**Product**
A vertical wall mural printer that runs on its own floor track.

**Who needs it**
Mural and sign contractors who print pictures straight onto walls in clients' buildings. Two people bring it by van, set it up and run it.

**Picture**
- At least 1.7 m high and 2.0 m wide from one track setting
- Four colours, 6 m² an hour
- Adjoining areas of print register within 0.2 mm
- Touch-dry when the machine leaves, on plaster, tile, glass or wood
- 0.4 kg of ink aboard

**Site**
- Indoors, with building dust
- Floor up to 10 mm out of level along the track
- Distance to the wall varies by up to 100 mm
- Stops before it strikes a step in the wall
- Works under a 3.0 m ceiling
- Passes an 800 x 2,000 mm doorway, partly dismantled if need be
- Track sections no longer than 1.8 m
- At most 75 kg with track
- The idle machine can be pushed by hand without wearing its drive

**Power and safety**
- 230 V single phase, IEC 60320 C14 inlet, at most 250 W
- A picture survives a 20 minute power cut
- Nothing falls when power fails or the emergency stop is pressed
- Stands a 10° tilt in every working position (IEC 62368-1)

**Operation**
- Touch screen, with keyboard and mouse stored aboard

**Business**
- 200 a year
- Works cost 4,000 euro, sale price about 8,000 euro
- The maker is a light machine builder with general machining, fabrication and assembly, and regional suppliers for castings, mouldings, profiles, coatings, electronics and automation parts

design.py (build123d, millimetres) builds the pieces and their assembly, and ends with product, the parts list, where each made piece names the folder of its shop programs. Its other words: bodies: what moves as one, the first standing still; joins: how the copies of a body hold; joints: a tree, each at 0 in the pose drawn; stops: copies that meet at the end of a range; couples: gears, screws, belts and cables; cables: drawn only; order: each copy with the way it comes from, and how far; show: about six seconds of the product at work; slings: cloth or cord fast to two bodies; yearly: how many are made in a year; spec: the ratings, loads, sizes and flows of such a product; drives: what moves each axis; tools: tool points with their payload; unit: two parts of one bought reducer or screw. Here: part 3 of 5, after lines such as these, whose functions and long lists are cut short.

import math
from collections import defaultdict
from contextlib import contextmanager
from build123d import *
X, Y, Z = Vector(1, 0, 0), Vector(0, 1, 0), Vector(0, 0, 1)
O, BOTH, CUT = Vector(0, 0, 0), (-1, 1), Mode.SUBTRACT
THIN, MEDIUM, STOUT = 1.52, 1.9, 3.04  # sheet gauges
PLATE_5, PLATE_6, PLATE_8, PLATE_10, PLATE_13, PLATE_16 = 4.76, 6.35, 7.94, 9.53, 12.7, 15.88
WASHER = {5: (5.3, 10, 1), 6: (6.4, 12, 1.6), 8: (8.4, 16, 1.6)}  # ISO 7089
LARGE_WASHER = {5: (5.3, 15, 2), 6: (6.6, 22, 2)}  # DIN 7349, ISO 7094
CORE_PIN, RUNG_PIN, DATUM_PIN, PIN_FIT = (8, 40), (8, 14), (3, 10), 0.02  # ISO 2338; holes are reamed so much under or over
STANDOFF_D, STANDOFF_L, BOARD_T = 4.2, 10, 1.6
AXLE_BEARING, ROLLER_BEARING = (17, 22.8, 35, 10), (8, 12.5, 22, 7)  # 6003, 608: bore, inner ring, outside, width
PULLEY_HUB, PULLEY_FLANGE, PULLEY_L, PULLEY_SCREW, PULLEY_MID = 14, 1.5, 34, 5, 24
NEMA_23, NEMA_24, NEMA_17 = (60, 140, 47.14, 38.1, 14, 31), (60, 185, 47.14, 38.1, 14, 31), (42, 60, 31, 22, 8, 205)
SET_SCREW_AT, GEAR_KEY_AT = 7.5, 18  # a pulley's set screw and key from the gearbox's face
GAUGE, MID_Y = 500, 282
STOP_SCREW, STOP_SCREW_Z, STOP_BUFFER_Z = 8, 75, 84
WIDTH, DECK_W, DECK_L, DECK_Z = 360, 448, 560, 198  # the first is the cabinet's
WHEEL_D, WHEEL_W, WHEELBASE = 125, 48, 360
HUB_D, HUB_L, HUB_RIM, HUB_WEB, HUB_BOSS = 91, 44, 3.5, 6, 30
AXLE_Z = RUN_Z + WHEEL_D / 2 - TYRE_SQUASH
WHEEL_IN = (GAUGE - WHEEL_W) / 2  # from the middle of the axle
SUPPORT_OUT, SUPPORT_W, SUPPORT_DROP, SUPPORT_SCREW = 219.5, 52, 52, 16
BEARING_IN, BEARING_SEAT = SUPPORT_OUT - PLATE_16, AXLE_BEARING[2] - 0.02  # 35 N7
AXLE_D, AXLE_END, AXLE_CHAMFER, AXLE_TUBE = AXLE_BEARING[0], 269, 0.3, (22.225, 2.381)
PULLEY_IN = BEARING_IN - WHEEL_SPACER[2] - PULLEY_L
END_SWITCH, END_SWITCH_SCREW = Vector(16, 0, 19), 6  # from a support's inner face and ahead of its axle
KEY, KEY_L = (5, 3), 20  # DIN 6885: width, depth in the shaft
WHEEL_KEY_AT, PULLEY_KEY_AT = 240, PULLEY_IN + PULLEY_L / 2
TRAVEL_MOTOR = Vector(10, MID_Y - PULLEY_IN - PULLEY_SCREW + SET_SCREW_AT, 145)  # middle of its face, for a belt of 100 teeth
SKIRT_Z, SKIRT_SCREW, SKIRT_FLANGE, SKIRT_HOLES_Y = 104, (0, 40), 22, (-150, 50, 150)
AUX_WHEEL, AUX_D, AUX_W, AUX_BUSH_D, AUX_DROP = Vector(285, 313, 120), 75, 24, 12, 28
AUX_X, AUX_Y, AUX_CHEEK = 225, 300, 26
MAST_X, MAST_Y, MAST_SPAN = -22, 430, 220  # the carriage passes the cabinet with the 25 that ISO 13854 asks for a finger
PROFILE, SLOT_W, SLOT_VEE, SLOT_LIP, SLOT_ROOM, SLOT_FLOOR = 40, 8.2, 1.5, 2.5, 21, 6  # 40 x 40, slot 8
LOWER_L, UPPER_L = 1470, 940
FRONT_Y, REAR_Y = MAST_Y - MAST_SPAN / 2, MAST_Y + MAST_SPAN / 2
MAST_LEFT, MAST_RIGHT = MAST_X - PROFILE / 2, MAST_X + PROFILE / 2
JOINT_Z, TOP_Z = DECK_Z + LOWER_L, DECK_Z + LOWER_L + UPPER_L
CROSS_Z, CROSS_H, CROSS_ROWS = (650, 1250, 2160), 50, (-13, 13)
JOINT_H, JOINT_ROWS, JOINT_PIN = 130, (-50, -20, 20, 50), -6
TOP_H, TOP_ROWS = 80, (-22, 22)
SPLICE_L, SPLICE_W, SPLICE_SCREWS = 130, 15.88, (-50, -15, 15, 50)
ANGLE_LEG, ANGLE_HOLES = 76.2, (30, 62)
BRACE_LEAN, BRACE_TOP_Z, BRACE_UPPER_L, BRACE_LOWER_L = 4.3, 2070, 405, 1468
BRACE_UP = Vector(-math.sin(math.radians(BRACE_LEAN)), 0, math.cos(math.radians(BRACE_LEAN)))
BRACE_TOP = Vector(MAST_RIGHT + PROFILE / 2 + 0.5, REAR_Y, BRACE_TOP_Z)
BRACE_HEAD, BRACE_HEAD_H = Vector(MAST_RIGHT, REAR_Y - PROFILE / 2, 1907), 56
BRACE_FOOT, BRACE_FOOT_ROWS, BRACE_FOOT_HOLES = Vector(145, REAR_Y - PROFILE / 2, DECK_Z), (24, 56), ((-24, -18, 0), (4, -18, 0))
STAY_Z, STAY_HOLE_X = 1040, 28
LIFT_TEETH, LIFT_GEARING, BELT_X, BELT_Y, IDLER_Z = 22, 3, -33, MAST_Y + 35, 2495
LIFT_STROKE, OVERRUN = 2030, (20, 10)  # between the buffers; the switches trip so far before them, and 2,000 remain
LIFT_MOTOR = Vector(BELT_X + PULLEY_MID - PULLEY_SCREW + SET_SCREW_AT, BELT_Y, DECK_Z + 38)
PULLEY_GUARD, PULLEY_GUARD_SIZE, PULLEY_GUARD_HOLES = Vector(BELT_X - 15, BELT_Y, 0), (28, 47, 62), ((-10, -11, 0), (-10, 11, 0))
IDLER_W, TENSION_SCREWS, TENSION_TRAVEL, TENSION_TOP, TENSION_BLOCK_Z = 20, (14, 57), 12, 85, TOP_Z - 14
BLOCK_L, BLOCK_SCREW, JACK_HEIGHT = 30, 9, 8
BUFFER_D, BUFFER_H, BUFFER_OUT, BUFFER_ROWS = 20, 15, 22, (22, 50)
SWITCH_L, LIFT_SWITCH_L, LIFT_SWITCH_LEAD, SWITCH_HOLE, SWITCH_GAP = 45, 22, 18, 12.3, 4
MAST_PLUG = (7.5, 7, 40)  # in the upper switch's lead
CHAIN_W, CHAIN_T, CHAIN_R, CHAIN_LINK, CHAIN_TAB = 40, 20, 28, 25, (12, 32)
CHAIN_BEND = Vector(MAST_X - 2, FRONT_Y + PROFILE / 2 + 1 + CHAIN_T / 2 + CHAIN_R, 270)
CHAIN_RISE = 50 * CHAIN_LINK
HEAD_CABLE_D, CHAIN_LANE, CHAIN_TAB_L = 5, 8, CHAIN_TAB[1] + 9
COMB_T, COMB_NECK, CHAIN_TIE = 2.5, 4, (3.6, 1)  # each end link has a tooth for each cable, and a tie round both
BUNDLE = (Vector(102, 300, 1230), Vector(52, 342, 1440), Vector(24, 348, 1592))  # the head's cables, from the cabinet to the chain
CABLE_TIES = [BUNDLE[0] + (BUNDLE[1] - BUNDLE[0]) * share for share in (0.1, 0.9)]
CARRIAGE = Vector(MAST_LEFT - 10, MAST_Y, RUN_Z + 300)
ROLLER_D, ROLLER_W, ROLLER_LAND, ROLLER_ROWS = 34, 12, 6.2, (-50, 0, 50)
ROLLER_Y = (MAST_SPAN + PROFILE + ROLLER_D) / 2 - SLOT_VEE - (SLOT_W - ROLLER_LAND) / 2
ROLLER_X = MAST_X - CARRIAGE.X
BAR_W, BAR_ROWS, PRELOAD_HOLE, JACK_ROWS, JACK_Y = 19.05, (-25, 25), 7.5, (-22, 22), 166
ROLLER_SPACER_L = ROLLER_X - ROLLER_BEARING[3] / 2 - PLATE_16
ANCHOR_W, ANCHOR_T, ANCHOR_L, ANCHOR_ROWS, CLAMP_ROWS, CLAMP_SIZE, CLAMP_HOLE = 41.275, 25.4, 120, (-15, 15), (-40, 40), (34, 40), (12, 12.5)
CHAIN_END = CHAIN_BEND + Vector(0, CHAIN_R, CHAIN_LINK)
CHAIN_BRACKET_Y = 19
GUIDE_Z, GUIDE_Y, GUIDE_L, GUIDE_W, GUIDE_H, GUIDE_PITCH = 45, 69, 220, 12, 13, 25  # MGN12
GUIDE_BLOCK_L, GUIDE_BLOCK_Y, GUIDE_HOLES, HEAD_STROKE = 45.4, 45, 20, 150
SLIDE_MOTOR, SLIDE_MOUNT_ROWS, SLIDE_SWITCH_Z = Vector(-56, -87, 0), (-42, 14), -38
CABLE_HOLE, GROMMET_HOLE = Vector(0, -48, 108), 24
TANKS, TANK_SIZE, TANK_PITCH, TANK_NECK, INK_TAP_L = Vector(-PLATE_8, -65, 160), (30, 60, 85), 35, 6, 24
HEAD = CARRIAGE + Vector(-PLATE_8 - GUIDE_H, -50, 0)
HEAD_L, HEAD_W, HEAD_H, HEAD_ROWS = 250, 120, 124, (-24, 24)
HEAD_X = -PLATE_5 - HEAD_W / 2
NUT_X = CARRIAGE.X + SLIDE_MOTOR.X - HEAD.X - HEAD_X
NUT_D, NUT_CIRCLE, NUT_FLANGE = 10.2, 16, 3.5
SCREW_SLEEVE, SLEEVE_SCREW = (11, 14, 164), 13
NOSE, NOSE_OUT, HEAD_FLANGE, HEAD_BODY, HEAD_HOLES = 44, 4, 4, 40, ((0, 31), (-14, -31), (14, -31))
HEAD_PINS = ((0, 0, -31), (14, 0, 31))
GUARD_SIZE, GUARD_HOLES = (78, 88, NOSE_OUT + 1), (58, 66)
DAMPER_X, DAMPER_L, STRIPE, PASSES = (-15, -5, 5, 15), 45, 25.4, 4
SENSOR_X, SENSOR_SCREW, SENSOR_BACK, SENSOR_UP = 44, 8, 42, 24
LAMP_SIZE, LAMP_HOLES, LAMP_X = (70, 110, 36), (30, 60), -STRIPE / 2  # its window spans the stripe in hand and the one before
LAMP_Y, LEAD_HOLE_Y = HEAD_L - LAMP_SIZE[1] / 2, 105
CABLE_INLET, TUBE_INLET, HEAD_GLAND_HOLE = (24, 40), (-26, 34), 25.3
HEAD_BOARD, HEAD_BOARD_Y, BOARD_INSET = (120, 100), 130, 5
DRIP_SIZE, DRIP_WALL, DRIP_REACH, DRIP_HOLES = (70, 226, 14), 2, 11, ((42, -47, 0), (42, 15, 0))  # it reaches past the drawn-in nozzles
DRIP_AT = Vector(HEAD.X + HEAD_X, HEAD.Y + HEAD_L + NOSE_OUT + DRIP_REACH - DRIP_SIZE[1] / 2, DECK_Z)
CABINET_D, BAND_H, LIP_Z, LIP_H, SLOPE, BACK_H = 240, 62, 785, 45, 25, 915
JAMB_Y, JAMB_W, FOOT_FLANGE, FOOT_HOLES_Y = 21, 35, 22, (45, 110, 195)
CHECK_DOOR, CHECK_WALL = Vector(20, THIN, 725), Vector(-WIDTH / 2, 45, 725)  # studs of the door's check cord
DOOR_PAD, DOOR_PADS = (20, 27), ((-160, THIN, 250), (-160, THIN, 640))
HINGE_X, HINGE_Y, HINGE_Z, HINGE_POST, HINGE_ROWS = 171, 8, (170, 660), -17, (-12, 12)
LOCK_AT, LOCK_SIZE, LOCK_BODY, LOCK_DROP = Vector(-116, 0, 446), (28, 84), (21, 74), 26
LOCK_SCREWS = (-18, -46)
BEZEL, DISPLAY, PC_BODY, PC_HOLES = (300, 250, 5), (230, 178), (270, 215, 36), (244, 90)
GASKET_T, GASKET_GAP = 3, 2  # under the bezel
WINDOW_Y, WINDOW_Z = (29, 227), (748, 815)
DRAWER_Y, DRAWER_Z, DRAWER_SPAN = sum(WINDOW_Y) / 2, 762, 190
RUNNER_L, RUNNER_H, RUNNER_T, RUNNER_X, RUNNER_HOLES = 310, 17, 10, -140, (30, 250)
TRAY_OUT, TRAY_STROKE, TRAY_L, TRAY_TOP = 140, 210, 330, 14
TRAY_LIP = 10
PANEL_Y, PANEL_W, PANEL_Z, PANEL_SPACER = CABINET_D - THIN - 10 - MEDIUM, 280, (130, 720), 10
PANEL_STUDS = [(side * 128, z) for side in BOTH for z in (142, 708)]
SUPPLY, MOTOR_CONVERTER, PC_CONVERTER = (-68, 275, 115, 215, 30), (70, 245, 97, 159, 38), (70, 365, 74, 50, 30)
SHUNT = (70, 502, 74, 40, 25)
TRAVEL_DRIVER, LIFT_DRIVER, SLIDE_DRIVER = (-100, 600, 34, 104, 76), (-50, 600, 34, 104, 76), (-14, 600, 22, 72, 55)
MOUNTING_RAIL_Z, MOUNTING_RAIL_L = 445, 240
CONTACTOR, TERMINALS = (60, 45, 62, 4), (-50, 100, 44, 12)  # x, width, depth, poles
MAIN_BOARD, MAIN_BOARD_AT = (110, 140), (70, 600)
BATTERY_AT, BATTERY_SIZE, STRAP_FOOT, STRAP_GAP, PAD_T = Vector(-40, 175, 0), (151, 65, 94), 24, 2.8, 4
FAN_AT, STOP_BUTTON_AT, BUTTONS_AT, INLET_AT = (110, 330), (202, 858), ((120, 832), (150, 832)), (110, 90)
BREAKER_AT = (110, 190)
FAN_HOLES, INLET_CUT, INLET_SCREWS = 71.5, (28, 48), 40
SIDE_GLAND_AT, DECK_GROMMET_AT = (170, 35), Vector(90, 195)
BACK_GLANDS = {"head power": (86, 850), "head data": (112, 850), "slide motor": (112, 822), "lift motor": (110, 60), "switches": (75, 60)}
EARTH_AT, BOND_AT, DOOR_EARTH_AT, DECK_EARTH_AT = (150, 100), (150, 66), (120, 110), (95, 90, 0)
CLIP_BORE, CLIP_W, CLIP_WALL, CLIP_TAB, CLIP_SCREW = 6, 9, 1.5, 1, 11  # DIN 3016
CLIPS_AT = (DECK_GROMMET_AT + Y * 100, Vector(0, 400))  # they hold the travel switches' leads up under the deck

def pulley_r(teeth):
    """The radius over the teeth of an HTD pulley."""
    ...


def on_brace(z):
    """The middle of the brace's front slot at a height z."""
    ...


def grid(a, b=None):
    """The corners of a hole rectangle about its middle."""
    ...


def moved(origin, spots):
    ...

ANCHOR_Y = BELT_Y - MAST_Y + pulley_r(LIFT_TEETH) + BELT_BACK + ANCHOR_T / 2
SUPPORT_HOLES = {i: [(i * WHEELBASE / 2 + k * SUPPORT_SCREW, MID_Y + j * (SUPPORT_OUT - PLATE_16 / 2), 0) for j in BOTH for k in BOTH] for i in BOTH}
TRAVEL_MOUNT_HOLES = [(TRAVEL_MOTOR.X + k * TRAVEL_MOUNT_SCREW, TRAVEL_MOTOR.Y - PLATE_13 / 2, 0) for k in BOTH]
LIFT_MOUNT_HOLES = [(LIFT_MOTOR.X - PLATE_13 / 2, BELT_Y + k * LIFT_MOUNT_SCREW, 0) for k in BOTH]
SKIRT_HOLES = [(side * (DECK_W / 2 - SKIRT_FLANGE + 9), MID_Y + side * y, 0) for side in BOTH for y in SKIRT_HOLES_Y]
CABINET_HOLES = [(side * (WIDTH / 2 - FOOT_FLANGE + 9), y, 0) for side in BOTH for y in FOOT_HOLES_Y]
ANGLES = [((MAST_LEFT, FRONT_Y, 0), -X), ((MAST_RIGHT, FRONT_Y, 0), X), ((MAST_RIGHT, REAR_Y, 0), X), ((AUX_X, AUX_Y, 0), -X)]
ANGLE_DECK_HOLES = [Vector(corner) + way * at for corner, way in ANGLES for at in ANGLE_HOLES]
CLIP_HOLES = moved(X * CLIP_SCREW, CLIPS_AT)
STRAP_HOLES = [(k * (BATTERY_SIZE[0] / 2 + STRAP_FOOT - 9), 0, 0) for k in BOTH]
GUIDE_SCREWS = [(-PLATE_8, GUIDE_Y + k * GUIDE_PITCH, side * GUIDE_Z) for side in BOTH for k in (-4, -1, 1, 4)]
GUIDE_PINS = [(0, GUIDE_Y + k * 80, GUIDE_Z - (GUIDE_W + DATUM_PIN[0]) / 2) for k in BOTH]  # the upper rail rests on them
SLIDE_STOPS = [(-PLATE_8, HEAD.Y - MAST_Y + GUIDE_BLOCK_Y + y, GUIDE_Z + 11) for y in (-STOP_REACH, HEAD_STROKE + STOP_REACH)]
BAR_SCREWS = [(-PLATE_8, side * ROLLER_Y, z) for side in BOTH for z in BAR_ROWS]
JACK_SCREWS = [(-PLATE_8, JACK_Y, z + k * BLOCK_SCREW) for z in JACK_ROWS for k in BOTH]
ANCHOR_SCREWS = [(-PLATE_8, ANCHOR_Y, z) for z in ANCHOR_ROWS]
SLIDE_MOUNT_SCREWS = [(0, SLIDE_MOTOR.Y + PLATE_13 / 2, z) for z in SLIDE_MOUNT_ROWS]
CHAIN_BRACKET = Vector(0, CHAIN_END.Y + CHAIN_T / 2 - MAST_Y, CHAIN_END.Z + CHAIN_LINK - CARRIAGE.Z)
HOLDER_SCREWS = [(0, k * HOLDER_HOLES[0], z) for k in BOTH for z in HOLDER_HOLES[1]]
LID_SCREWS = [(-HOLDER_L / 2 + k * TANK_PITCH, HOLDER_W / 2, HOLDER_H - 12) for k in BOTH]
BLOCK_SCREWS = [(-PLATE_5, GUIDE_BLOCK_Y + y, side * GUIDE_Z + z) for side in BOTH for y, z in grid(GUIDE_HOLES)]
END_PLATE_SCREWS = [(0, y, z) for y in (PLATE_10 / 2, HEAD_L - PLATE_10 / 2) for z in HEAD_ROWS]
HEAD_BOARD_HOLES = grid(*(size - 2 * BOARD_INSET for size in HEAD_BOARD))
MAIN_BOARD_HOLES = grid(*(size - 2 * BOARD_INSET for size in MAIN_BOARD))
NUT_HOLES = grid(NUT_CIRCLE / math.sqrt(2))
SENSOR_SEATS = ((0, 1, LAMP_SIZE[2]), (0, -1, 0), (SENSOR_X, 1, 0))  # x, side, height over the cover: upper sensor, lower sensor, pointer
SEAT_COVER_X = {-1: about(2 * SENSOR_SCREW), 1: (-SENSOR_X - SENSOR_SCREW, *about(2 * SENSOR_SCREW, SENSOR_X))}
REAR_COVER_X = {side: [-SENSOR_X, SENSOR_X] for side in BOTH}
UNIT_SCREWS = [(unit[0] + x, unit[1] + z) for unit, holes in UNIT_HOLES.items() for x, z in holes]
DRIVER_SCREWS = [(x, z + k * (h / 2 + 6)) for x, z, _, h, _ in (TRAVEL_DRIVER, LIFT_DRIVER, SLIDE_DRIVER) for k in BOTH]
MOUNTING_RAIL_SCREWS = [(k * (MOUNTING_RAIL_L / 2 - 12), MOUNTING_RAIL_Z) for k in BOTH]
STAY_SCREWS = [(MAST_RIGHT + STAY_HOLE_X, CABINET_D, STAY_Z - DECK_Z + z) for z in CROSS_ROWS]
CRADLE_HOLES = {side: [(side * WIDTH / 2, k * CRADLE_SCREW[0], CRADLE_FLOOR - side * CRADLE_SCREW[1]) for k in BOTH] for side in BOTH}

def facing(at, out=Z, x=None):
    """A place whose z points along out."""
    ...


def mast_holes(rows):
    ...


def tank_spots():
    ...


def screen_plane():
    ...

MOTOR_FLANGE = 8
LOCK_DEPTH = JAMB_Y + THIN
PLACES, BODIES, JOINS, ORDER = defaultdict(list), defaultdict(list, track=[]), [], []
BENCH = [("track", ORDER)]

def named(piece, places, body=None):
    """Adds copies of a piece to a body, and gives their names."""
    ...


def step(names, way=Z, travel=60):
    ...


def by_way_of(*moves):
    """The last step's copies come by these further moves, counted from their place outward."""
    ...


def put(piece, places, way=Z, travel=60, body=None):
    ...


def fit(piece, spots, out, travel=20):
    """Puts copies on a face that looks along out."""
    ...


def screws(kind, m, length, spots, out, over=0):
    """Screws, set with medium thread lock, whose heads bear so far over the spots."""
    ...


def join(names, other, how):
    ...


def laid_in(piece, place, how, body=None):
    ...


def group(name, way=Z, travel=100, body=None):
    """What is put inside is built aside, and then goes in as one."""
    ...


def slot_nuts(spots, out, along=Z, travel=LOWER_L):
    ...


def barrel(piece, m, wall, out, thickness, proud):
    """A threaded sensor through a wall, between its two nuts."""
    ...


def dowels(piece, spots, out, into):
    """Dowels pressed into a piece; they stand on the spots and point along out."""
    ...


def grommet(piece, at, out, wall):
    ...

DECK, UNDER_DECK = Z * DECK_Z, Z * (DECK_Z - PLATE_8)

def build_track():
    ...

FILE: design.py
def end_switch_seat(side):
    """On the inside of a rear axle support; z points to the track's end."""
    return Plane((side * WHEELBASE / 2, MID_Y + BEARING_IN, STOP_BUFFER_Z), x_dir=-Y, z_dir=X * side)


TRAVEL_HUB = Vector(TRAVEL_MOTOR.X, MID_Y - PULLEY_IN, TRAVEL_MOTOR.Z)
TRAVEL_SPAN = Vector(WHEELBASE / 2, TRAVEL_HUB.Y, AXLE_Z) - TRAVEL_HUB


def build_axle(side, body):
    middle = Vector(side * WHEELBASE / 2, MID_Y, AXLE_Z)
    with group(body, -Z, 120):
        axle, = put("Axle", [facing(middle, -Y, Z)], body=body)
        put("Drive axle tube" if body == "drive axle" else "Axle tube", [facing(middle, -Y, Z)], Y, 2 * AXLE_END, body)
        if body == "drive axle":
            hub = middle - Y * PULLEY_IN
            put("Pulley key", [facing(middle - Y * PULLEY_KEY_AT + Z * (AXLE_D / 2 - KEY[1]), Z, Y)], body=body)
            put("Axle pulley", [facing(hub, -Y, -Z)], -Y, 120, body)
            put("Set screw M5x6", [facing(hub - Y * PULLEY_SCREW - Z * (AXLE_D / 2 + 6), -Z)], -Z, 10, body)
            put("Wheel spacer", [facing(hub - Y * PULLEY_L, -Y)], -Y, 80, body)
            laid_in("Travel belt", facing(TRAVEL_HUB - Y * PULLEY_MID, -Y, TRAVEL_SPAN.normalized()), "threaded")  # before the supports shut it in
        for out in (-Y, Y):
            seat = facing(middle + out * BEARING_IN, out, Z.cross(out))
            inner, outer = step(named("Axle bearing inner ring", [seat], body) + named("Axle bearing outer ring", [seat]), out, 80)
            join([inner], axle, "press")
            join(put("Axle support", [seat], out, 80), outer, "press")
        seat = end_switch_seat(side)
        put("Switch bracket", [seat.location], -Y, 20)
        screws("Button", 4, 12, [seat.origin + X * (k * END_SWITCH_SCREW) for k in BOTH], -Y, MEDIUM)
        barrel("Travel switch", 12, seat.from_local_coords(END_SWITCH), seat.z_dir, MEDIUM, 6)
    screws("Countersunk", 6, 20, moved(DECK, SUPPORT_HOLES[side]), Z)


def build_wheel(side, out, body):
    middle = Vector(side * WHEELBASE / 2, MID_Y, AXLE_Z)
    seat, face = facing(middle + out * WHEEL_IN, out, Z), middle + out * (WHEEL_IN + HUB_L + MEDIUM)
    put("Wheel spacer", [facing(seat.position, -out)], out, body=body)
    put("Wheel key", [facing(middle + out * WHEEL_KEY_AT + Z * (AXLE_D / 2 - KEY[1]), Z, Y)], Z, 10, body)
    with group(f"wheel {len(PLACES['Tyre']) + 1}", out, 60, body):
        hub, = put("Wheel hub", [seat])
        join(put("Tyre", [seat], out), hub, "overmould")
    put("Wheel trim", [seat * Location((0, 0, HUB_L), (0, 0, 14 * side))], out, body=body)
    put("Large washer M6", [facing(face, out)], out, body=body)
    screw, = put("Cap screw M6x16", [facing(face + out * LARGE_WASHER[6][2], out)], out, body=body)
    join(put("Wheel cap", [facing(face, out)], out, body=body), screw, "press")


def geared_drive(axis, size, at, out, away):
    """Motor, gearbox, mount and keyed pulley of the travel or the lift; away points from the deck."""
    face, hub, body = facing(at, out, away), at + out * (SET_SCREW_AT - PULLEY_SCREW), f"{axis.lower()} pulley"
    step(named(f"{axis} motor", [face]) + named(f"{axis} motor rotor", [face], f"{axis.lower()} rotor") + named(f"{axis} gear output", [face], body), -out)
    put(f"{axis} key", [facing(at + out * GEAR_KEY_AT - away * (size[4] / 2 - KEY[1]), -away, out)], -away, 40, body)
    put(f"{axis} motor mount", [facing(at, out, away.cross(out))], out)
    screws("Cap", 5, 20, [Plane(face).from_local_coords(spot) for spot in grid(size[2])], -out, MOTOR_FLANGE)
    put(f"{axis} pulley", [facing(hub, out, away)], out, body=body)
    put("Set screw M5x6", [facing(at + out * SET_SCREW_AT + away * (size[4] / 2 + 6), away)], away, 40, body)

def build_chassis():
    deck, = put("Base plate", [DECK])
    grommet("Deck grommet", DECK + DECK_GROMMET_AT, Z, deck)
    build_axle(-1, "idle axle")
    build_axle(1, "drive axle")
    with group("travel drive", Y, 30):
        geared_drive("Travel", NEMA_23, TRAVEL_MOTOR, -Y, -Z)
    by_way_of(Z * -120)
    fit("Washer M6", moved(DECK, TRAVEL_MOUNT_HOLES), Z)
    screws("Cap", 6, 20, moved(DECK, TRAVEL_MOUNT_HOLES), Z, WASHER[6][2])
    for out in (-Y, Y):
        middle = Vector(0, MID_Y, AXLE_Z) + out * SUPPORT_OUT
        put("End skirt", [facing(middle, out, Z.cross(out))], out, 80)
        screws("Button", 4, 8, moved(middle, [(side * WHEELBASE / 2, 0, SKIRT_SCREW[1]) for side in BOTH]), out, THIN)
        build_wheel(-1, out, "idle axle")
        build_wheel(1, out, "drive axle")
    for side in BOTH:
        put("Side skirt", [facing(UNDER_DECK + Vector(side * DECK_W / 2, MID_Y), Z, X * side)], X * side)
    screws("Button", 4, 8, moved(UNDER_DECK, SKIRT_HOLES), -Z, THIN)
    fit("Cable clip", moved(UNDER_DECK, CLIPS_AT), -Z)
    screws("Button", 4, 8, moved(UNDER_DECK, CLIP_HOLES), -Z, CLIP_TAB)


FOOT_SCREWS = {way.X: [DECK + Vector(corner) + Z * at for corner, w in ANGLES[:3] if w == way for at in ANGLE_HOLES] for way in (-X, X)}
CROSS_SCREWS = [spot for z in CROSS_Z for spot in moved((MAST_RIGHT, MAST_Y, z), mast_holes(CROSS_ROWS))]
JOINT_SCREWS = moved((MAST_RIGHT, MAST_Y, JOINT_Z), mast_holes(JOINT_ROWS))
TOP_SCREWS = moved((MAST_LEFT, MAST_Y, TOP_Z - TOP_H / 2), mast_holes(TOP_ROWS))
STAY_MAST_SCREWS = [Vector(MAST_RIGHT, FRONT_Y, STAY_Z + z) for z in CROSS_ROWS]
BRACE_MAST_SCREWS = [Vector(MAST_RIGHT, REAR_Y, BRACE_HEAD.Z + z) for z in CROSS_ROWS]
BUFFERS = [(Vector(MAST_X, REAR_Y - PROFILE / 2, CARRIAGE.Z + lift) - out * (ANCHOR_L / 2 + BUFFER_H), out) for lift, out in ((0, Z), (LIFT_STROKE, -Z))]
BUFFER_SCREWS = [[corner - out * z for z in BUFFER_ROWS] for corner, out in BUFFERS]
LIFT_SWITCHES = [Vector(MAST_RIGHT, MAST_Y + ANCHOR_Y, corner.Z) + out * (BUFFER_H + overrun) for (corner, out), overrun in zip(BUFFERS, OVERRUN)]
SWITCH_SCREWS = [Vector(MAST_RIGHT, REAR_Y, switch.Z + z) for switch in LIFT_SWITCHES for z in CROSS_ROWS]
MAST_PLUG_AT = Vector(MAST_X, REAR_Y - SLOT_FLOOR - MAST_PLUG[1] / 2, JOINT_Z - 50)
CHAIN_SCREWS = [Vector(MAST_X, FRONT_Y + PROFILE / 2, CHAIN_BEND.Z + CHAIN_RISE + z) for z in CHAIN_TAB]


def splice(joints, out, along):
    """Bars in the slots across a joint; their set screws bear on the slot's floor."""
    put("Splice bar", [facing(joint + out * (PROFILE / 2 - SLOT_LIP), out, along) for joint in joints], along, SPLICE_L)
    screws("Set", 6, 12, [joint + along * at for joint in joints for at in SPLICE_SCREWS], out, SLOT_FLOOR + 12)


def build_mast():
    """To pass a door it parts at its dowels: the idler leaves the slackened belt once its screw is drawn, and the switch's lead unplugs."""
    feet = [Vector(MAST_X, y, DECK_Z) for y in (FRONT_Y, REAR_Y)]
    nuts = ((X, FOOT_SCREWS[1][1:] + CROSS_SCREWS + JOINT_SCREWS + STAY_MAST_SCREWS + BRACE_MAST_SCREWS + SWITCH_SCREWS),
            (-X, FOOT_SCREWS[-1] + TOP_SCREWS), (-Y, sum(BUFFER_SCREWS, [])))
    slot = (MAST_X, REAR_Y - PROFILE / 2, JOINT_Z)
    with group("mast"):
        for upright, foot in zip(put("Lower upright", feet), feet):
            dowels("Core pin", [foot + Z * (LOWER_L - CORE_PIN[1] / 2)], Z, upright)
        put("Earthing slot nut", [facing(FOOT_SCREWS[1][0], X, Z)], -Z)
        for out, spots in (*nuts, (Y, CHAIN_SCREWS)):
            slot_nuts([spot for spot in spots if spot.Z < JOINT_Z], out)
        join(put("Mast plug", [MAST_PLUG_AT], -Y, 20), "Lower upright-2", "glue")  # by its adhesive back
        put("Lower slot cover", [facing(slot, -Z, -Y)], Z, LOWER_L)
        splice(moved(Z * LOWER_L, feet), -X, Z)
        put("Upper upright", moved(Z * LOWER_L, feet), Z, SPLICE_L)
        put("Upper slot cover", [facing(slot, Z, -Y)], Z, UPPER_L)
        for out, spots in nuts:
            slot_nuts([spot for spot in spots if spot.Z > JOINT_Z], out, Z, UPPER_L)
        for k, (piece, z, pin) in enumerate([("Joint plate", JOINT_Z, JOINT_PIN), *[("Cross plate", z, 0) for z in CROSS_Z]], 1):
            with group(f"rung {k}", X):
                plate, = put(piece, [(MAST_RIGHT, MAST_Y, z)])
                dowels("Rung pin", moved((MAST_RIGHT + PLATE_5, MAST_Y, z), mast_holes([pin])), -X, plate)
        screws("Button", 6, 12, CROSS_SCREWS + JOINT_SCREWS, X, PLATE_5)
        put("Brace head", [BRACE_HEAD], X)
        screws("Button", 6, 12, BRACE_MAST_SCREWS, X, STOUT)
    screws("Cap", 8, 30, feet, -Z, PLATE_8)
    put("Foot angle", [facing(DECK + Vector(corner), Z, way) for corner, way in ANGLES], Z, 20)
    screws("Cap", 6, 16, moved(DECK, ANGLE_DECK_HOLES), Z, PLATE_6)
    for side in BOTH:
        screws("Cap", 6, 16, FOOT_SCREWS[side], X * side, PLATE_6)
    joint = BRACE_TOP - BRACE_UP * BRACE_UPPER_L
    low, high = [on_brace(DECK_Z + z) for z in BRACE_FOOT_ROWS], [on_brace(BRACE_HEAD.Z + z) for z in CROSS_ROWS]
    put("Brace foot", [BRACE_FOOT])
    fit("Washer M6", moved(BRACE_FOOT + Z * STOUT, BRACE_FOOT_HOLES), Z)
    screws("Button", 6, 12, moved(BRACE_FOOT, BRACE_FOOT_HOLES), Z, STOUT + WASHER[6][2])
    with group("brace", Y):
        put("Lower brace", [facing(joint - BRACE_UP * BRACE_LOWER_L, BRACE_UP, Y)])
        slot_nuts(low, -Y, -BRACE_UP, 80)
        for out in (-Y, Y):
            splice([joint], out, BRACE_UP)
        put("Upper brace", [facing(joint, BRACE_UP, Y)], BRACE_UP, SPLICE_L)
        slot_nuts(high, -Y, BRACE_UP, BRACE_UPPER_L)
    screws("Button", 6, 12, low + high, -Y, STOUT)


def build_lift_end(end):
    (corner, out), name = BUFFERS[end], ("lower", "upper")[end]
    seat = corner - Y * BUFFER_OUT
    with group(f"{name} buffer", -X):
        put("Buffer bracket", [facing(corner, -out, -Y)])
        fit("Rubber buffer", [seat], out)
        fit("Nut M6", [seat - out * PLATE_5], -out)
    screws("Button", 6, 12, BUFFER_SCREWS[end], -Y, PLATE_5)
    with group(f"{name} switch", X, 20):
        put("Switch plate", [LIFT_SWITCHES[end]])
        barrel("Lift switch", 12, LIFT_SWITCHES[end], -X, PLATE_5, MAST_RIGHT - CARRIAGE.X - ANCHOR_W - SWITCH_GAP)
    screws("Button", 6, 12, SWITCH_SCREWS[2 * end:2 * end + 2], X, PLATE_5)


ROLLERS = [CARRIAGE + Vector(ROLLER_X, side * ROLLER_Y, z) for side in BOTH for z in ROLLER_ROWS]


def build_carriage():
    plate, = put("Carriage plate", [CARRIAGE])
    grommet("Carriage grommet", CARRIAGE + CABLE_HOLE, X, plate)
    dowels("Datum pin", moved(CARRIAGE, GUIDE_PINS), -X, plate)
    put("Roller bar", [CARRIAGE - Y * ROLLER_Y], X)
    put("Belt anchor", [CARRIAGE + Y * ANCHOR_Y], X)
    screws("Button", 5, 16, moved(CARRIAGE, BAR_SCREWS[:2] + ANCHOR_SCREWS), -X)
    put("Preload bar", [CARRIAGE + Y * ROLLER_Y], X)
    clamps = moved(CARRIAGE + X * (PLATE_8 + PLATE_16), BAR_SCREWS[2:])
    fit("Large washer M5", clamps, X)
    screws("Cap", 5, 25, clamps, X, LARGE_WASHER[5][2])
    put("Jack block", [facing(CARRIAGE + Vector(0, JACK_Y, z), X, Z) for z in JACK_ROWS], X)
    screws("Button", 4, 16, moved(CARRIAGE, JACK_SCREWS), -X)
    for z in JACK_ROWS:
        with group(f"jack screw {'above' if z > 0 else 'below'}", Y, 30):
            screws("Cap", 5, 25, [CARRIAGE + Vector(JACK_HEIGHT, ROLLER_Y + BAR_W / 2, z)], Y, 25)
            put("Nut M5", [facing(CARRIAGE + Vector(JACK_HEIGHT, JACK_Y + PLATE_13 / 2, z), Y)], -Y, 30)
    for k, middle in enumerate(ROLLERS, 1):
        seat = facing(middle - X * (ROLLER_BEARING[3] / 2), X)
        fit("Roller spacer", [seat.position - X * ROLLER_SPACER_L], X)
        with group(f"roller {k}", X, 30):
            roller, = put("Roller", [facing(middle, X)], body=f"roller {k}")
            rings = step(named("Roller bearing outer ring", [seat], f"roller {k}") + named("Roller bearing inner ring", [seat]), X)
            join(rings[:1], roller, "snap")
    screws("Cap", 8, 30, ROLLERS, X, ROLLER_BEARING[3] / 2)
    corner = CARRIAGE + CHAIN_BRACKET
    tab = [Vector(CHAIN_END.X, corner.Y, corner.Z + z) for z in CHAIN_TAB]
    with group("chain bracket", X):
        bracket, = put("Chain bracket", [corner])
        join(fit("Clinch nut M4", moved(Y * MEDIUM, tab), Y), bracket, "press")
    screws("Button", 4, 8, moved(corner, [(0, CHAIN_BRACKET_Y, z) for z in CHAIN_TAB]), X, MEDIUM)
    put("Chain end link", [CHAIN_END], -Y, 20)
    screws("Button", 4, 8, tab, -Y, 2.5)
    for side in BOTH:
        foot = CARRIAGE + Vector(-PLATE_8, 0, side * GUIDE_Z)
        step(named("Guide rail", [facing(foot + Y * GUIDE_Y, -X)])
             + named("Guide block", [facing(foot + Y * (HEAD.Y - MAST_Y + GUIDE_BLOCK_Y), -X)], "head"), -X)
    screws("Cap", 3, 10, moved(CARRIAGE, GUIDE_SCREWS), -X, 3.5)
    return screws("Cap", 5, 8, moved(CARRIAGE, SLIDE_STOPS), -X)


HEAD_BOX = HEAD + X * HEAD_X
HEAD_SEAT = HEAD_BOX + Y * (HEAD_L - PLATE_10)
NOZZLES = HEAD_BOX + Y * (HEAD_L + NOSE_OUT)
HEAD_BOARD_PLANE = Plane(HEAD + Vector(-STANDOFF_L, HEAD_BOARD_Y, 0), x_dir=-Y, z_dir=-X)


def build_head():
    with group("head frame", Y, HEAD_L, "head"):
        plate, = put("Slide plate", [HEAD])
        join(put("Standoff", [facing(HEAD + Vector(0, HEAD_BOARD_Y + y, z), -X) for y, z in HEAD_BOARD_HOLES], X, 15), plate, "press")
        put("Head board", [HEAD_BOARD_PLANE.location], -X)
        screws("Button", 3, 8, [HEAD_BOARD_PLANE.from_local_coords(spot) for spot in HEAD_BOARD_HOLES], -X, BOARD_T)
        with group("rear wall", -X, 140):
            rear, = put("Head rear plate", [HEAD_BOX])
            root = HEAD_BOX + Vector(NUT_X, PLATE_10, 0)
            fit("Screw sleeve", [root], Y)
            screws("Cap", 3, 10, [root + Z * (k * SLEEVE_SCREW) for k in BOTH], Y, NUT_FLANGE)
        with group("print unit", -X):
            seat, = put("Head seat", [HEAD_SEAT])
            dowels("Datum pin", moved(HEAD_SEAT + Y * (DATUM_PIN[1] - HEAD_FLANGE), HEAD_PINS), -Y, seat)
            head, _ = step(named("Print head", [HEAD_SEAT]) + named("Nozzle plate", [facing(NOZZLES, Y)]), -Y)
            screws("Cap", 3, 10, moved(HEAD_SEAT, [(x, 0, z) for x, z in HEAD_HOLES]), -Y, HEAD_FLANGE)
            join(put("Ink damper", moved(HEAD_SEAT, [(x, -HEAD_BODY, 0) for x in DAMPER_X]), -Y), head, "press")  # pushed onto the inlets and sealed by their own O-rings
            fit("Nozzle guard", [HEAD_BOX + Y * HEAD_L], Y)
            screws("Countersunk", 3, 10, moved(HEAD_BOX, [(x, HEAD_L, z) for x, z in grid(*GUARD_HOLES)]), Y, GUARD_SIZE[2])
        screws("Button", 4, 12, moved(HEAD, END_PLATE_SCREWS), X)
        put("Lead nut", [facing(HEAD_BOX + X * NUT_X, Y)], -Y, 15)
        screws("Cap", 3, 10, moved(HEAD_BOX, [(NUT_X + x, 0, z) for x, z in NUT_HOLES]), -Y, NUT_FLANGE)
        cables, tubes = (HEAD_BOX + Vector(x, 0, z) for x, z in (CABLE_INLET, TUBE_INLET))
        fit("Head gland", [cables], -Y)
        fit("Head gland nut", [cables + Y * PLATE_10], Y, 10)
        by_way_of(X * -120)
        grommet("Head grommet", tubes, -Y, rear)
    BENCH.append(("head", BENCH[-1][1]))
    screws("Button", 3, 8, moved(HEAD, BLOCK_SCREWS), -X)
    top = HEAD_H / 2 + THIN
    with group("head cover", -X, 140):
        cover, = put("Head cover", [HEAD_BOX])
        put("UV lamp", [HEAD_BOX + Vector(LAMP_X, LAMP_Y, top)])
        screws("Button", 3, 8, moved(HEAD_BOX, [(LAMP_X + x, LAMP_Y + y, HEAD_H / 2) for x, y in grid(*LAMP_HOLES)]), -Z)
        for side in BOTH:
            grommet("Cover grommet", HEAD_BOX + Vector(0, LEAD_HOLE_Y, side * top), Z * side, cover)
    for side in BOTH:
        screws("Button", 3, 8, moved(HEAD_BOX, [(x, PLATE_10 / 2, side * top) for x in REAR_COVER_X[side]]), Z * side)
    screws("Button", 3, 8, [HEAD_BOX + Vector(SEAT_COVER_X[1][0], HEAD_L - PLATE_10 / 2, top)], Z)
    for piece, (x, side, height) in zip(("Wall sensor", "Wall sensor", "Laser pointer"), SENSOR_SEATS):
        foot = HEAD_BOX + Vector(x, HEAD_L - PLATE_10 / 2, side * (top + height))
        put("Sensor bracket", [facing(foot, Z * side, X * side)], Z * side)
        screws("Button", 3, 10, [foot + X * (k * SENSOR_SCREW) for k in BOTH], Z * side, STOUT)
        barrel(piece, 18, foot + Vector(0, STOUT - SENSOR_BACK, side * SENSOR_UP), Y, STOUT, 26)
    BENCH.pop()


def build_slide_drive():
    motor = CARRIAGE + SLIDE_MOTOR
    with group("slide drive", -X):
        face = facing(motor, Y)
        put("Slide motor mount", [face])
        barrel("Limit switch", 12, motor + Vector(0, PLATE_13, SLIDE_SWITCH_Z), Y, PLATE_13, HEAD.Y - motor.Y - PLATE_13 - SWITCH_GAP)
        step(named("Slide motor", [face]) + named("Lead screw", [face], "lead screw"), -Y, 220)
        screws("Cap", 3, 16, moved(motor, [(x, 0, z) for x, z in grid(NEMA_17[2])]), Y, PLATE_13)
    screws("Button", 5, 16, moved(CARRIAGE, SLIDE_MOUNT_SCREWS), X)


def build_tanks():
    corner = CARRIAGE + TANKS
    holder, = put("Tank holder", [corner], -X)
    join(fit("Clinch nut M4", moved(corner - Y * THIN, LID_SCREWS), -Y), holder, "press")
    screws("Button", 4, 8, moved(corner, HOLDER_SCREWS), -X, THIN)
    floors = moved(corner + Z * THIN, tank_spots())
    put("Ink tank", floors, Z, 110)
    put("Ink tap", moved(Z * -TANK_NECK, floors), -Z, 10)
    put("Tank lid", [corner])
    screws("Button", 4, 6, moved(corner, LID_SCREWS), Y, THIN)


IDLER = Vector(BELT_X, BELT_Y, IDLER_Z)


def build_lift_drive():
    with group("lift drive", X, 60):
        geared_drive("Lift", NEMA_24, LIFT_MOTOR, -X, Z)
    screws("Cap", 6, 20, moved(UNDER_DECK, LIFT_MOUNT_HOLES), -Z)
    put("Pulley guard", [DECK + PULLEY_GUARD], -X)
    screws("Button", 4, 8, moved(DECK + PULLEY_GUARD, PULLEY_GUARD_HOLES), Z, THIN)


def build_mast_top():
    face = Vector(MAST_LEFT - PLATE_5, BELT_Y, IDLER_Z)
    block_at = Vector(face.X, BELT_Y, TENSION_BLOCK_Z)
    clamps = moved(face, [(0, k * TENSION_SCREWS[0], TENSION_SCREWS[1]) for k in BOTH])
    with group("mast top", -X):
        middle = Vector(face.X, MAST_Y, TOP_Z - TOP_H / 2)
        plate, = put("Top plate", [middle])
        dowels("Rung pin", moved(middle, mast_holes([0])), X, plate)
        put("Tension block", [facing(block_at, -X, -Y)], -X)
        screws("Button", 4, 12, [block_at + Y * (k * BLOCK_SCREW) for k in BOTH], X, PLATE_5)
        put("Tension plate", [facing(face, -X, -Y)], -X)
        screws("Cap", 5, 20, clamps, -X, PLATE_10)
        fit("Nut M5", moved(X * PLATE_5, clamps), X)
        screws("Cap", 5, 30, [block_at - X * (PLATE_10 / 2)], Z, PLATE_13 / 2)
        fit("Idler spacer", [face], X)
        seat = facing(IDLER - X * (IDLER_W / 2), X)
        step(named("Idler core", [seat]) + named("Idler pulley", [seat], "idler"), X)
        put("Idler guard", [seat.position + X * (IDLER_W + 1)], X)
        screws("Cap", 8, 40, [seat.position], X, IDLER_W + 1 + THIN)
    screws("Button", 6, 12, TOP_SCREWS, -X, PLATE_5)
    laid_in("Lift belt", facing((BELT_X, BELT_Y, LIFT_MOTOR.Z), X, Z), "threaded")
    seats = [Vector(BELT_X, BELT_Y + pulley_r(LIFT_TEETH), CARRIAGE.Z + z) for z in CLAMP_ROWS]
    BENCH.append(("carriage", BENCH[-1][1]))
    fit("Belt clamp", seats, -Y, 10)
    screws("Button", 4, 16, [seat + Vector(x, 0, z) for seat in seats for x, z in grid(2 * CLAMP_HOLE[0], 2 * CLAMP_HOLE[1])], -Y, PLATE_6)
    BENCH.pop()


def tie_to_comb(link, mouth, across, body):
    """A tie for each cable that leaves a mouth of the chain."""
    for x in (-CHAIN_LANE, 0, CHAIN_LANE):
        join(laid_in("Chain tie", facing(mouth + Vector(x, 0, CHAIN_TAB_L + COMB_NECK / 2), Z, across), "tied", body), link, "tie")


def build_auxiliary_wheel():
    corner, cheek = Vector(AUX_X, AUX_Y, DECK_Z), Vector(AUX_WHEEL.X, AUX_Y + AUX_CHEEK, AUX_WHEEL.Z)
    tip = AUX_WHEEL * 2 - cheek
    with group("auxiliary wheel", X, 40, "auxiliary arm"):
        put("Auxiliary arm", [corner])
        fit("Auxiliary bush", [cheek], -Y)
        put("Auxiliary wheel", [facing(AUX_WHEEL, -Y)], -Y, body="auxiliary wheel")
        fit("Washer M8", [tip], -Y)
        screws("Cap", 8, 40, [tip], -Y, WASHER[8][2])
        fit("Nut M8", [cheek + Y * STOUT], Y)
    screws("Hexagon", 6, 20, [corner + Z * at for at in ANGLE_HOLES], X, STOUT)
    fit("Wing nut", [corner + Vector(-PLATE_6, 0, at) for at in ANGLE_HOLES], -X, 14)


def on_right(at):
    return DECK + Vector(WIDTH / 2, *at)


def on_back(at):
    return DECK + Vector(at[0], CABINET_D, at[1])


def through_wall(piece, spots, out, nut):
    fit(piece, spots, out, 50)
    fit(nut, moved(out * -THIN, spots), -out, 45)


SIDE_GLAND = DECK + Vector(-WIDTH / 2, *SIDE_GLAND_AT)
SCREEN = Plane(Location(DECK) * screen_plane().location).offset(GASKET_GAP)
PANEL = Plane(DECK + Y * PANEL_Y, x_dir=X, z_dir=-Y)
DRAWER = DECK + Vector(0, DRAWER_Y, DRAWER_Z)
OUT_OF_DOOR = Y * -(CABINET_D + 20)


def build_cabinet():
    shell, = put("Cabinet shell", [DECK])
    join(put("Bottom band", [DECK], -Y), shell, "weld")  # TIG corner seams, dressed before coating
    console, = put("Console", [DECK], X, WIDTH + 10)
    join([console], shell, "weld")
    inlet = [on_right(INLET_AT) + Y * (k * INLET_SCREWS / 2) for k in BOTH]
    join(fit("Clinch nut M4", moved(X * -THIN, moved(DRAWER, CRADLE_HOLES[1]) + inlet), -X), shell, "press")
    join(fit("Clinch nut M5", moved(DECK - Y * THIN, STAY_SCREWS), -Y), shell, "press")
    join(put("Clinch stud", [facing(on_back(at), -Y) for at in [*PANEL_STUDS, EARTH_AT, BOND_AT]], Y, 25), shell, "press")
    join(put("Clinch stud", [facing(DECK + CHECK_WALL, X)], -X, 25), shell, "press")
    earths = [on_back(at) - Y * THIN for at in (EARTH_AT, BOND_AT)]
    fit("Washer M5", earths, -Y)
    fit("Earth nut", moved(Y * -WASHER[5][2], earths), -Y)
    through_wall("Cable gland", [on_back(at) for at in BACK_GLANDS.values()], Y, "Gland nut")
    through_wall("Side gland", [SIDE_GLAND], -X, "Gland nut")
    join(put("Screen gasket", [SCREEN.offset(-GASKET_GAP).location], SCREEN.z_dir), console, "glue")
    pc, glass = step(named("Panel PC", [SCREEN.location]) + named("Touch glass", [SCREEN.location]), SCREEN.z_dir)
    join([glass], pc, "glue")  # as the PC is sold
    put("Screen clamp", [SCREEN.location * Rot(0, 0, turn) for turn in (0, 180)], -SCREEN.z_dir, 40)
    screws("Button", 4, 8, [SCREEN.from_local_coords(spot) for spot in grid(*PC_HOLES)], -SCREEN.z_dir, PC_BODY[2] + MEDIUM)
    fit("Mains inlet", [on_right(INLET_AT)], X, 40)
    screws("Button", 4, 8, inlet, X, 3)
    fit("Fan", [on_right(FAN_AT) - X * THIN], -X, 50)
    by_way_of(OUT_OF_DOOR)
    screws("Button", 4, 8, moved(on_right(FAN_AT), [(0, y, z) for y, z in grid(FAN_HOLES)]), X)


def on_panel(spots, out=0):
    return [PANEL.from_local_coords((*tuple(spot)[:2], out)) for spot in spots]


def build_electrics():
    put("Plate spacer", [facing(spot, Y) for spot in on_panel(PANEL_STUDS, -MEDIUM)], -Y, 25)
    with group("electronics", -Y, 260):
        plate, = put("Electronics plate", [PANEL.location])
        posts = moved(MAIN_BOARD_AT, MAIN_BOARD_HOLES)
        join(fit("Clinch nut M4", on_panel(DRIVER_SCREWS + MOUNTING_RAIL_SCREWS, -MEDIUM), Y), plate, "press")
        join(put("Standoff", [facing(spot, -Y) for spot in on_panel(posts, -MEDIUM)], Y, 15), plate, "press")
        for piece, unit in (("Power supply", SUPPLY), ("Motor converter", MOTOR_CONVERTER), ("PC converter", PC_CONVERTER), ("Shunt regulator", SHUNT),
                            ("Travel driver", TRAVEL_DRIVER), ("Lift driver", LIFT_DRIVER), ("Slide driver", SLIDE_DRIVER)):
            fit(piece, on_panel([unit]), -Y)
        screws("Button", 4, 8, on_panel(UNIT_SCREWS), Y, MEDIUM)
        screws("Button", 4, 8, on_panel(DRIVER_SCREWS), -Y, 3)
        rail, = fit("Mounting rail", on_panel([(0, MOUNTING_RAIL_Z)]), -Y)
        screws("Button", 4, 6, on_panel(MOUNTING_RAIL_SCREWS), -Y, 1)
        for piece, x in (("Contactor", CONTACTOR[0]), ("Terminal block", TERMINALS[0])):
            join(fit(piece, on_panel([(x, MOUNTING_RAIL_Z)]), -Y), rail, "snap")
        fit("Main board", on_panel([MAIN_BOARD_AT], STANDOFF_L - MEDIUM), -Y)
        screws("Button", 3, 8, on_panel(posts, STANDOFF_L - MEDIUM), -Y, BOARD_T)
    fit("Washer M5", on_panel(PANEL_STUDS), -Y)
    fit("Nut M5", on_panel(PANEL_STUDS, WASHER[5][2]), -Y)
    put("Battery breaker", [facing(on_right(BREAKER_AT) - X * THIN, X)], -X)
    by_way_of(OUT_OF_DOOR)
    fit("Breaker nut", [on_right(BREAKER_AT)], X)
    through_wall("Emergency stop button", [on_right(STOP_BUTTON_AT)], X, "Stop button nut")
    by_way_of(Z * -100, OUT_OF_DOOR)
    through_wall("Lit button", [on_right(at) for at in BUTTONS_AT], X, "Button nut")
    by_way_of(Z * -100, OUT_OF_DOOR)


def build_drawer():
    tray = DRAWER + X * (RUNNER_X + TRAY_OUT)
    with group("drawer", X, WIDTH + 20):
        cradle, = put("Drawer cradle", [DRAWER])
        join(fit("Clinch nut M4", moved(DRAWER + X * (2 * THIN), CRADLE_HOLES[-1]), X), cradle, "press")
        for side in BOTH:
            wall = DRAWER + Vector(RUNNER_X, side * DRAWER_SPAN / 2, 0)
            middle = wall + X * (RUNNER_L / 2)
            step(named("Drawer slide channel", [facing(middle, Z * -side)]) + named("Drawer slide runner", [facing(middle + X * TRAY_OUT, Z * -side)], "tray"))
            screws("Button", 4, 6, [wall + X * x for x in RUNNER_HOLES], Y * side, THIN)
        BENCH.append(("tray", BENCH[-1][1]))
        top, = put("Keyboard tray", [tray])
        for side in BOTH:
            screws("Button", 4, 6, [tray + Vector(x, side * (DRAWER_SPAN / 2 - RUNNER_T), 0) for x in RUNNER_HOLES], Y * -side, THIN)
        BENCH.pop()
    screws("Button", 4, 8, moved(DRAWER, CRADLE_HOLES[1]), X, THIN)
    screws("Button", 4, 8, moved(DRAWER, CRADLE_HOLES[-1]), -X)
    join(put("Keyboard", [tray + Vector(122, -8, TRAY_TOP)], Z, TRAY_LIP + 2, "tray"), top, "rests")
    by_way_of(X * TRAY_L)
    join(put("Mouse", [tray + Vector(284, -18, TRAY_TOP)], body="tray"), top, "rests")

def build_door():
    lock, pins = DECK + LOCK_AT, [DECK + Vector(HINGE_X, HINGE_Y, z) for z in HINGE_Z]
    stud = DECK + Vector(DOOR_EARTH_AT[0], THIN, DOOR_EARTH_AT[1])
    with group("door", X, 14, "door"):
        door, = put("Door", [DECK])
        for pin in pins:
            leaf, _ = step(named("Hinge leaf", [pin]) + named("Hinge post", [pin], "chassis"), Y)
            join([leaf], door, "weld")
        join(fit("Door earth stud", [stud], Y), door, "weld")
        join(fit("Door check stud", [DECK + CHECK_DOOR], Y), door, "weld")
        fit("Earth nut", [stud + Y], Y)
        join(fit("Door pad", moved(DECK, DOOR_PADS), Y), door, "glue")
        step(named("Lock body", [facing(lock, -Y)]) + named("Lock handle", [facing(lock, -Y)], "lock"), -Y)
        put("Lock clamp", [facing(lock, -Y)], Y)
        screws("Button", 4, 8, [lock + Vector(0, 17.5, z) for z in LOCK_SCREWS], Y)
        put("Lock tongue", [facing(lock, -Y)], Y, body="lock")
        put("Button screw M4x8", [facing(lock + Y * (LOCK_DEPTH + 3), Y)], Y, body="lock")
    by_way_of(OUT_OF_DOOR)
    window = DECK_Z + sum(WINDOW_Z) / 2
    for pin in pins:
        screws("Button", 4, 8, [pin + Vector(HINGE_POST, JAMB_Y - HINGE_Y, z) for z in HINGE_ROWS], Y, THIN)
        by_way_of(Vector(-25, 15, 0), Z * (window - pin.Z), X * 100)
    laid_in("Door check cord", Location(DECK), "threaded")  # its eyes go over the two studs
    for seat, out, body in ((DECK + CHECK_DOOR + Y * 2, Y, "door"), (DECK + CHECK_WALL + X * (THIN + 1), X, "chassis")):
        put("Lock nut M5", [facing(seat, out)], out, 50, body)
        by_way_of(Z * (window - seat.Z), X * WIDTH)


build_track()
with group("printer", Z, 100, "chassis"):
    build_chassis()
    build_mast()
    build_lift_end(0)
    build_lift_drive()
    put("Cable chain", [CHAIN_BEND], -X)
    screws("Button", 6, 12, CHAIN_SCREWS, Y, 3)
    put("Drip tray", [DRIP_AT])
    screws("Button", 4, 12, moved(DRIP_AT, DRIP_HOLES), Z, 2 * DRIP_WALL)
    join(put("Head cap", [DRIP_AT + Vector(0, -80, DRIP_WALL)]), "Drip tray-1", "rests")  # it lies here while the head prints
    with group("carriage", Z, TOP_Z - DECK_Z, "carriage"):
        SLIDE_STOP_SCREWS = build_carriage()
        build_slide_drive()
        build_head()
        build_tanks()
    build_lift_end(1)
    build_mast_top()
    build_auxiliary_wheel()
    join(put("Spirit level", [DECK + Vector(140, 370)]), "Base plate-1", "glue")
    put("Battery", [DECK + BATTERY_AT])
    with group("padded strap", Z, 110):
        strap, = put("Battery strap", [DECK + BATTERY_AT])
        join(put("Battery pad", [DECK + BATTERY_AT + Z * (BATTERY_SIZE[2] + STRAP_GAP - PAD_T)], -Z, 110), strap, "glue")
    screws("Button", 5, 10, moved(DECK + BATTERY_AT, STRAP_HOLES), Z, THIN)
    fit("Washer M5", [DECK + Vector(DECK_EARTH_AT)], Z)
    screws("Button", 5, 8, [DECK + Vector(DECK_EARTH_AT)], Z, WASHER[5][2])
    with group("cabinet", Z, 120):
        build_cabinet()
    for side in BOTH:
        screws("Button", 5, 8, [DECK + Vector(spot) for spot in CABINET_HOLES if spot[0] * side > 0], Z, THIN)
        by_way_of(X * (-28 * side), Z * 110, OUT_OF_DOOR)
    put("Mast stay", [(MAST_RIGHT, CABINET_D, STAY_Z)], X, 20)
    screws("Button", 5, 10, moved(DECK, STAY_SCREWS), Y, STOUT)
    screws("Button", 6, 12, STAY_MAST_SCREWS, X, STOUT)
    build_electrics()
    build_door()
    build_drawer()
    for tie in CABLE_TIES:
        laid_in("Cable tie", facing(tie, BUNDLE[1] - BUNDLE[0], Y.cross(BUNDLE[1] - BUNDLE[0])), "tied")
    tie_to_comb("Cable chain-1", CHAIN_BEND + Vector(0, -CHAIN_R, CHAIN_RISE), X, "chassis")
    tie_to_comb("Chain end link-1", CHAIN_END + Z * CHAIN_LINK, -X, "carriage")


# ---- Wiring
# Sockets on the two boards, from each board's middle
MAIN_SOCKETS = {"travel": (-47, 44), "lift": (-47, 20), "slide": (-47, -4), "power": (-46, -40), "brake": (-28, -62), "contactor": (-12, -62), "fan": (4, -62),
                "switches": (26, -62), "stop": (47, -42), "buttons": (47, -18), "ends": (47, 4), "head": (47, 38), "usb": (-1, 62), "encoder": (-32, 62)}
HEAD_SOCKETS = {"power": (40, 40), "data": (37, -41), "home": (17, -41), "lower sensor": (3, -41), "upper sensor": (-11, -41),
                "lamp": (18, 40), "pointer": (2, 41), "print head": (-53, 0)}
SOCKET_H, SOCKET_PITCH = 7, 2.5
BLACK_LEAD, GREY_LEAD, RED_LEAD, EARTH_LEAD = "black rubber", "grey plastic", "red plastic", "#7fb51e plastic"
INK_TUBE = "black plastic"  # opaque, or daylight would cure the ink
CABLES = []


def cable(d, finish, *route, radius=None):
    """A cable along straights with round corners; a body's name holds for the points that follow it."""
    body, points = "chassis", []
    for item in route:
        if isinstance(item, str):
            body = item
        else:
            points.append((body, Vector(item)))
    legs = [b - a for (_, a), (_, b) in zip(points, points[1:])]
    through = [[*points[0], legs[0].normalized()]]
    for k, (before, after) in enumerate(zip(legs, legs[1:]), 1):
        body, corner = points[k]
        room = min(before.length * (0.95 if k == 1 else 0.49), after.length * (0.95 if k == len(legs) - 1 else 0.49))
        reach = min(room, max(2 * d, (radius or 3.4 * d) * math.tan(math.radians(before.get_angle(after)) / 2)))
        through += [[body, corner + leg.normalized() * (side * reach), leg.normalized()] for side, leg in ((-1, before), (1, after))]
    CABLES.append({"d": d, "finish": finish, "through": through + [[*points[-1], legs[-1].normalized()]]})


def at_panel(x, z, out):
    return PANEL.from_local_coords((x, z, out))


def terminal(unit, end, x=0):
    return at_panel(unit[0] + x, unit[1] + end * (unit[3] / 2 - 7), unit[4] + 6)


def driver_plug(unit, end, z=0):
    return at_panel(unit[0], unit[1] + end * unit[3] / 4 + z, unit[4] + 8)


def pole(unit, k, end):
    x, width, depth, poles = unit
    return at_panel(x + (k + 0.5) * width / poles - width / 2, MOUNTING_RAIL_Z + end * 12, depth - 3)


def main_socket(name):
    return at_panel(*tuple(Vector(MAIN_BOARD_AT) + Vector(MAIN_SOCKETS[name]))[:2], STANDOFF_L - MEDIUM + BOARD_T + SOCKET_H)


def head_socket(name):
    """The last two points of a lead to the head board."""
    return [HEAD_BOARD_PLANE.from_local_coords((*HEAD_SOCKETS[name], BOARD_T + out)) for out in (SOCKET_H + 34, SOCKET_H)]


def fore(point, y):
    return Vector(point.X, y, point.Z)


def jumper(d, finish, start, end, y):
    """A lead between two units of the electronics plate, which runs at the depth y."""
    square = min(abs(end.X - start.X), abs(end.Z - start.Z)) > 8 * d
    cable(d, finish, start, fore(start, y), *[Vector(end.X, y, start.Z)] * square, fore(end, y), end)


def wire_cabinet():
    inlet, earth, bond = on_right(INLET_AT) - X * 28, on_back(EARTH_AT) - Y * 20, on_back(BOND_AT) - Y * 20
    mains, door_stud = terminal(SUPPLY, -1, 30), DECK + Vector(DOOR_EARTH_AT[0], THIN + 12, DOOR_EARTH_AT[1])
    cable(6, GREY_LEAD, inlet, inlet - X * 70, (inlet.X - 70, inlet.Y, mains.Z), fore(mains, inlet.Y), mains)
    cable(2.5, EARTH_LEAD, inlet + Z * 10, inlet + Vector(-25, 0, 10), earth + Vector(-23, -50, 0), earth - Y * 25, earth)
    cable(2.5, EARTH_LEAD, bond, *moved(bond, [(0, -45, 0), (0, -70, 84), (-20, -130, 84)]), "door", door_stud + Y * 30, door_stud)
    deck, way, mast = DECK + Vector(DECK_EARTH_AT) + Z * 3.8, on_back(BACK_GLANDS["switches"]) + Z * 2.9, FOOT_SCREWS[1][0] + X * (PLATE_6 + 6)
    cable(2.5, EARTH_LEAD, bond, bond - Y * 40, deck + Z * 35, deck)
    cable(2.5, EARTH_LEAD, bond, fore(bond, 175), fore(way, 175), way + Y * 45, mast + X * 25, mast)
    plus, minus = (DECK + BATTERY_AT + Vector(x, -24, BATTERY_SIZE[2] + 6) for x in (-35, -55))
    breaker, (feed, back) = on_right(BREAKER_AT) - X * (THIN + 42), (terminal(SUPPLY, -1, x) for x in (-7, -27))
    cable(3, BLACK_LEAD, minus, fore(back, minus.Y), back)
    cable(3, RED_LEAD, plus, plus + Z * 30, (40, breaker.Y, plus.Z + 30), *moved(breaker, [(-25, 0, -6), (0, 0, -6)]))
    cable(3, RED_LEAD, breaker + Z * 10, (feed.X, breaker.Y, breaker.Z + 10), feed - Y * 30, feed)
    for start, end, y in ((terminal(SUPPLY, 1), pole(TERMINALS, 3, -1), 160), (pole(TERMINALS, 8, -1), terminal(MOTOR_CONVERTER, 1, -30), 150),
                          (pole(TERMINALS, 10, -1), terminal(PC_CONVERTER, -1, -15), 158), (terminal(MOTOR_CONVERTER, 1, 7), pole(CONTACTOR, 3, -1), 145),
                          (pole(TERMINALS, 11, -1), pole(CONTACTOR, 1, -1), 142), (pole(TERMINALS, 10, 1), main_socket("power"), 160),
                          (pole(CONTACTOR, 3, 1), terminal(SHUNT, 1, 20), 142)):
        jumper(4, RED_LEAD, start, end, y)
    for name, unit, y in (("travel", TRAVEL_DRIVER, 100), ("lift", LIFT_DRIVER, 120), ("slide", SLIDE_DRIVER, 140)):
        jumper(4, RED_LEAD, pole(CONTACTOR, 3, 1), driver_plug(unit, -1, -8), y)
        jumper(3, GREY_LEAD, driver_plug(unit, 1), main_socket(name), y)
    jumper(3, GREY_LEAD, pole(CONTACTOR, 0, 1), main_socket("contactor"), 150)
    jumper(3, GREY_LEAD, driver_plug(LIFT_DRIVER, 1, 14), main_socket("encoder"), 110)
    top = DECK_Z + PANEL_Z[1]
    for start, x in ((main_socket("usb"), 69), (terminal(PC_CONVERTER, 1, 20), 100)):
        cable(3.5, BLACK_LEAD, start, fore(start, 172), (x, 172, top - 25), (x, 232, top + 26), (x, 232, top + 95),
              *[SCREEN.from_local_coords((x, 60, -PC_BODY[2] - out)) for out in (22, 0)])
    for off, finish in ((-SOCKET_PITCH, RED_LEAD), (0, BLACK_LEAD)):  # to the first two of the socket's three pins
        fan, end = on_right(FAN_AT) + Vector(-THIN - 25, 28, 33 + off), main_socket("fan") + X * off
        cable(1.6, finish, fan, (end.X, fan.Y, fan.Z), fore(end, fan.Y), end)
    for at, back, x, name in ((STOP_BUTTON_AT, 42, 128, "stop"), (BUTTONS_AT[0], 30, 134, "buttons"), (BUTTONS_AT[1], 30, 140, "buttons")):
        start, end = on_right(at) - X * back, main_socket(name)
        route = [start, (x, start.Y, start.Z), (x, 232, start.Z), (x, 232, top + 26), (x, 180, top - 25), fore(end, 180), end]
        for shift, finish in ((Vector(0.8, 0, 1.2), RED_LEAD), (Vector(-0.8, 0, -1.2), BLACK_LEAD)):
            cable(1.6, finish, *moved(shift, route))
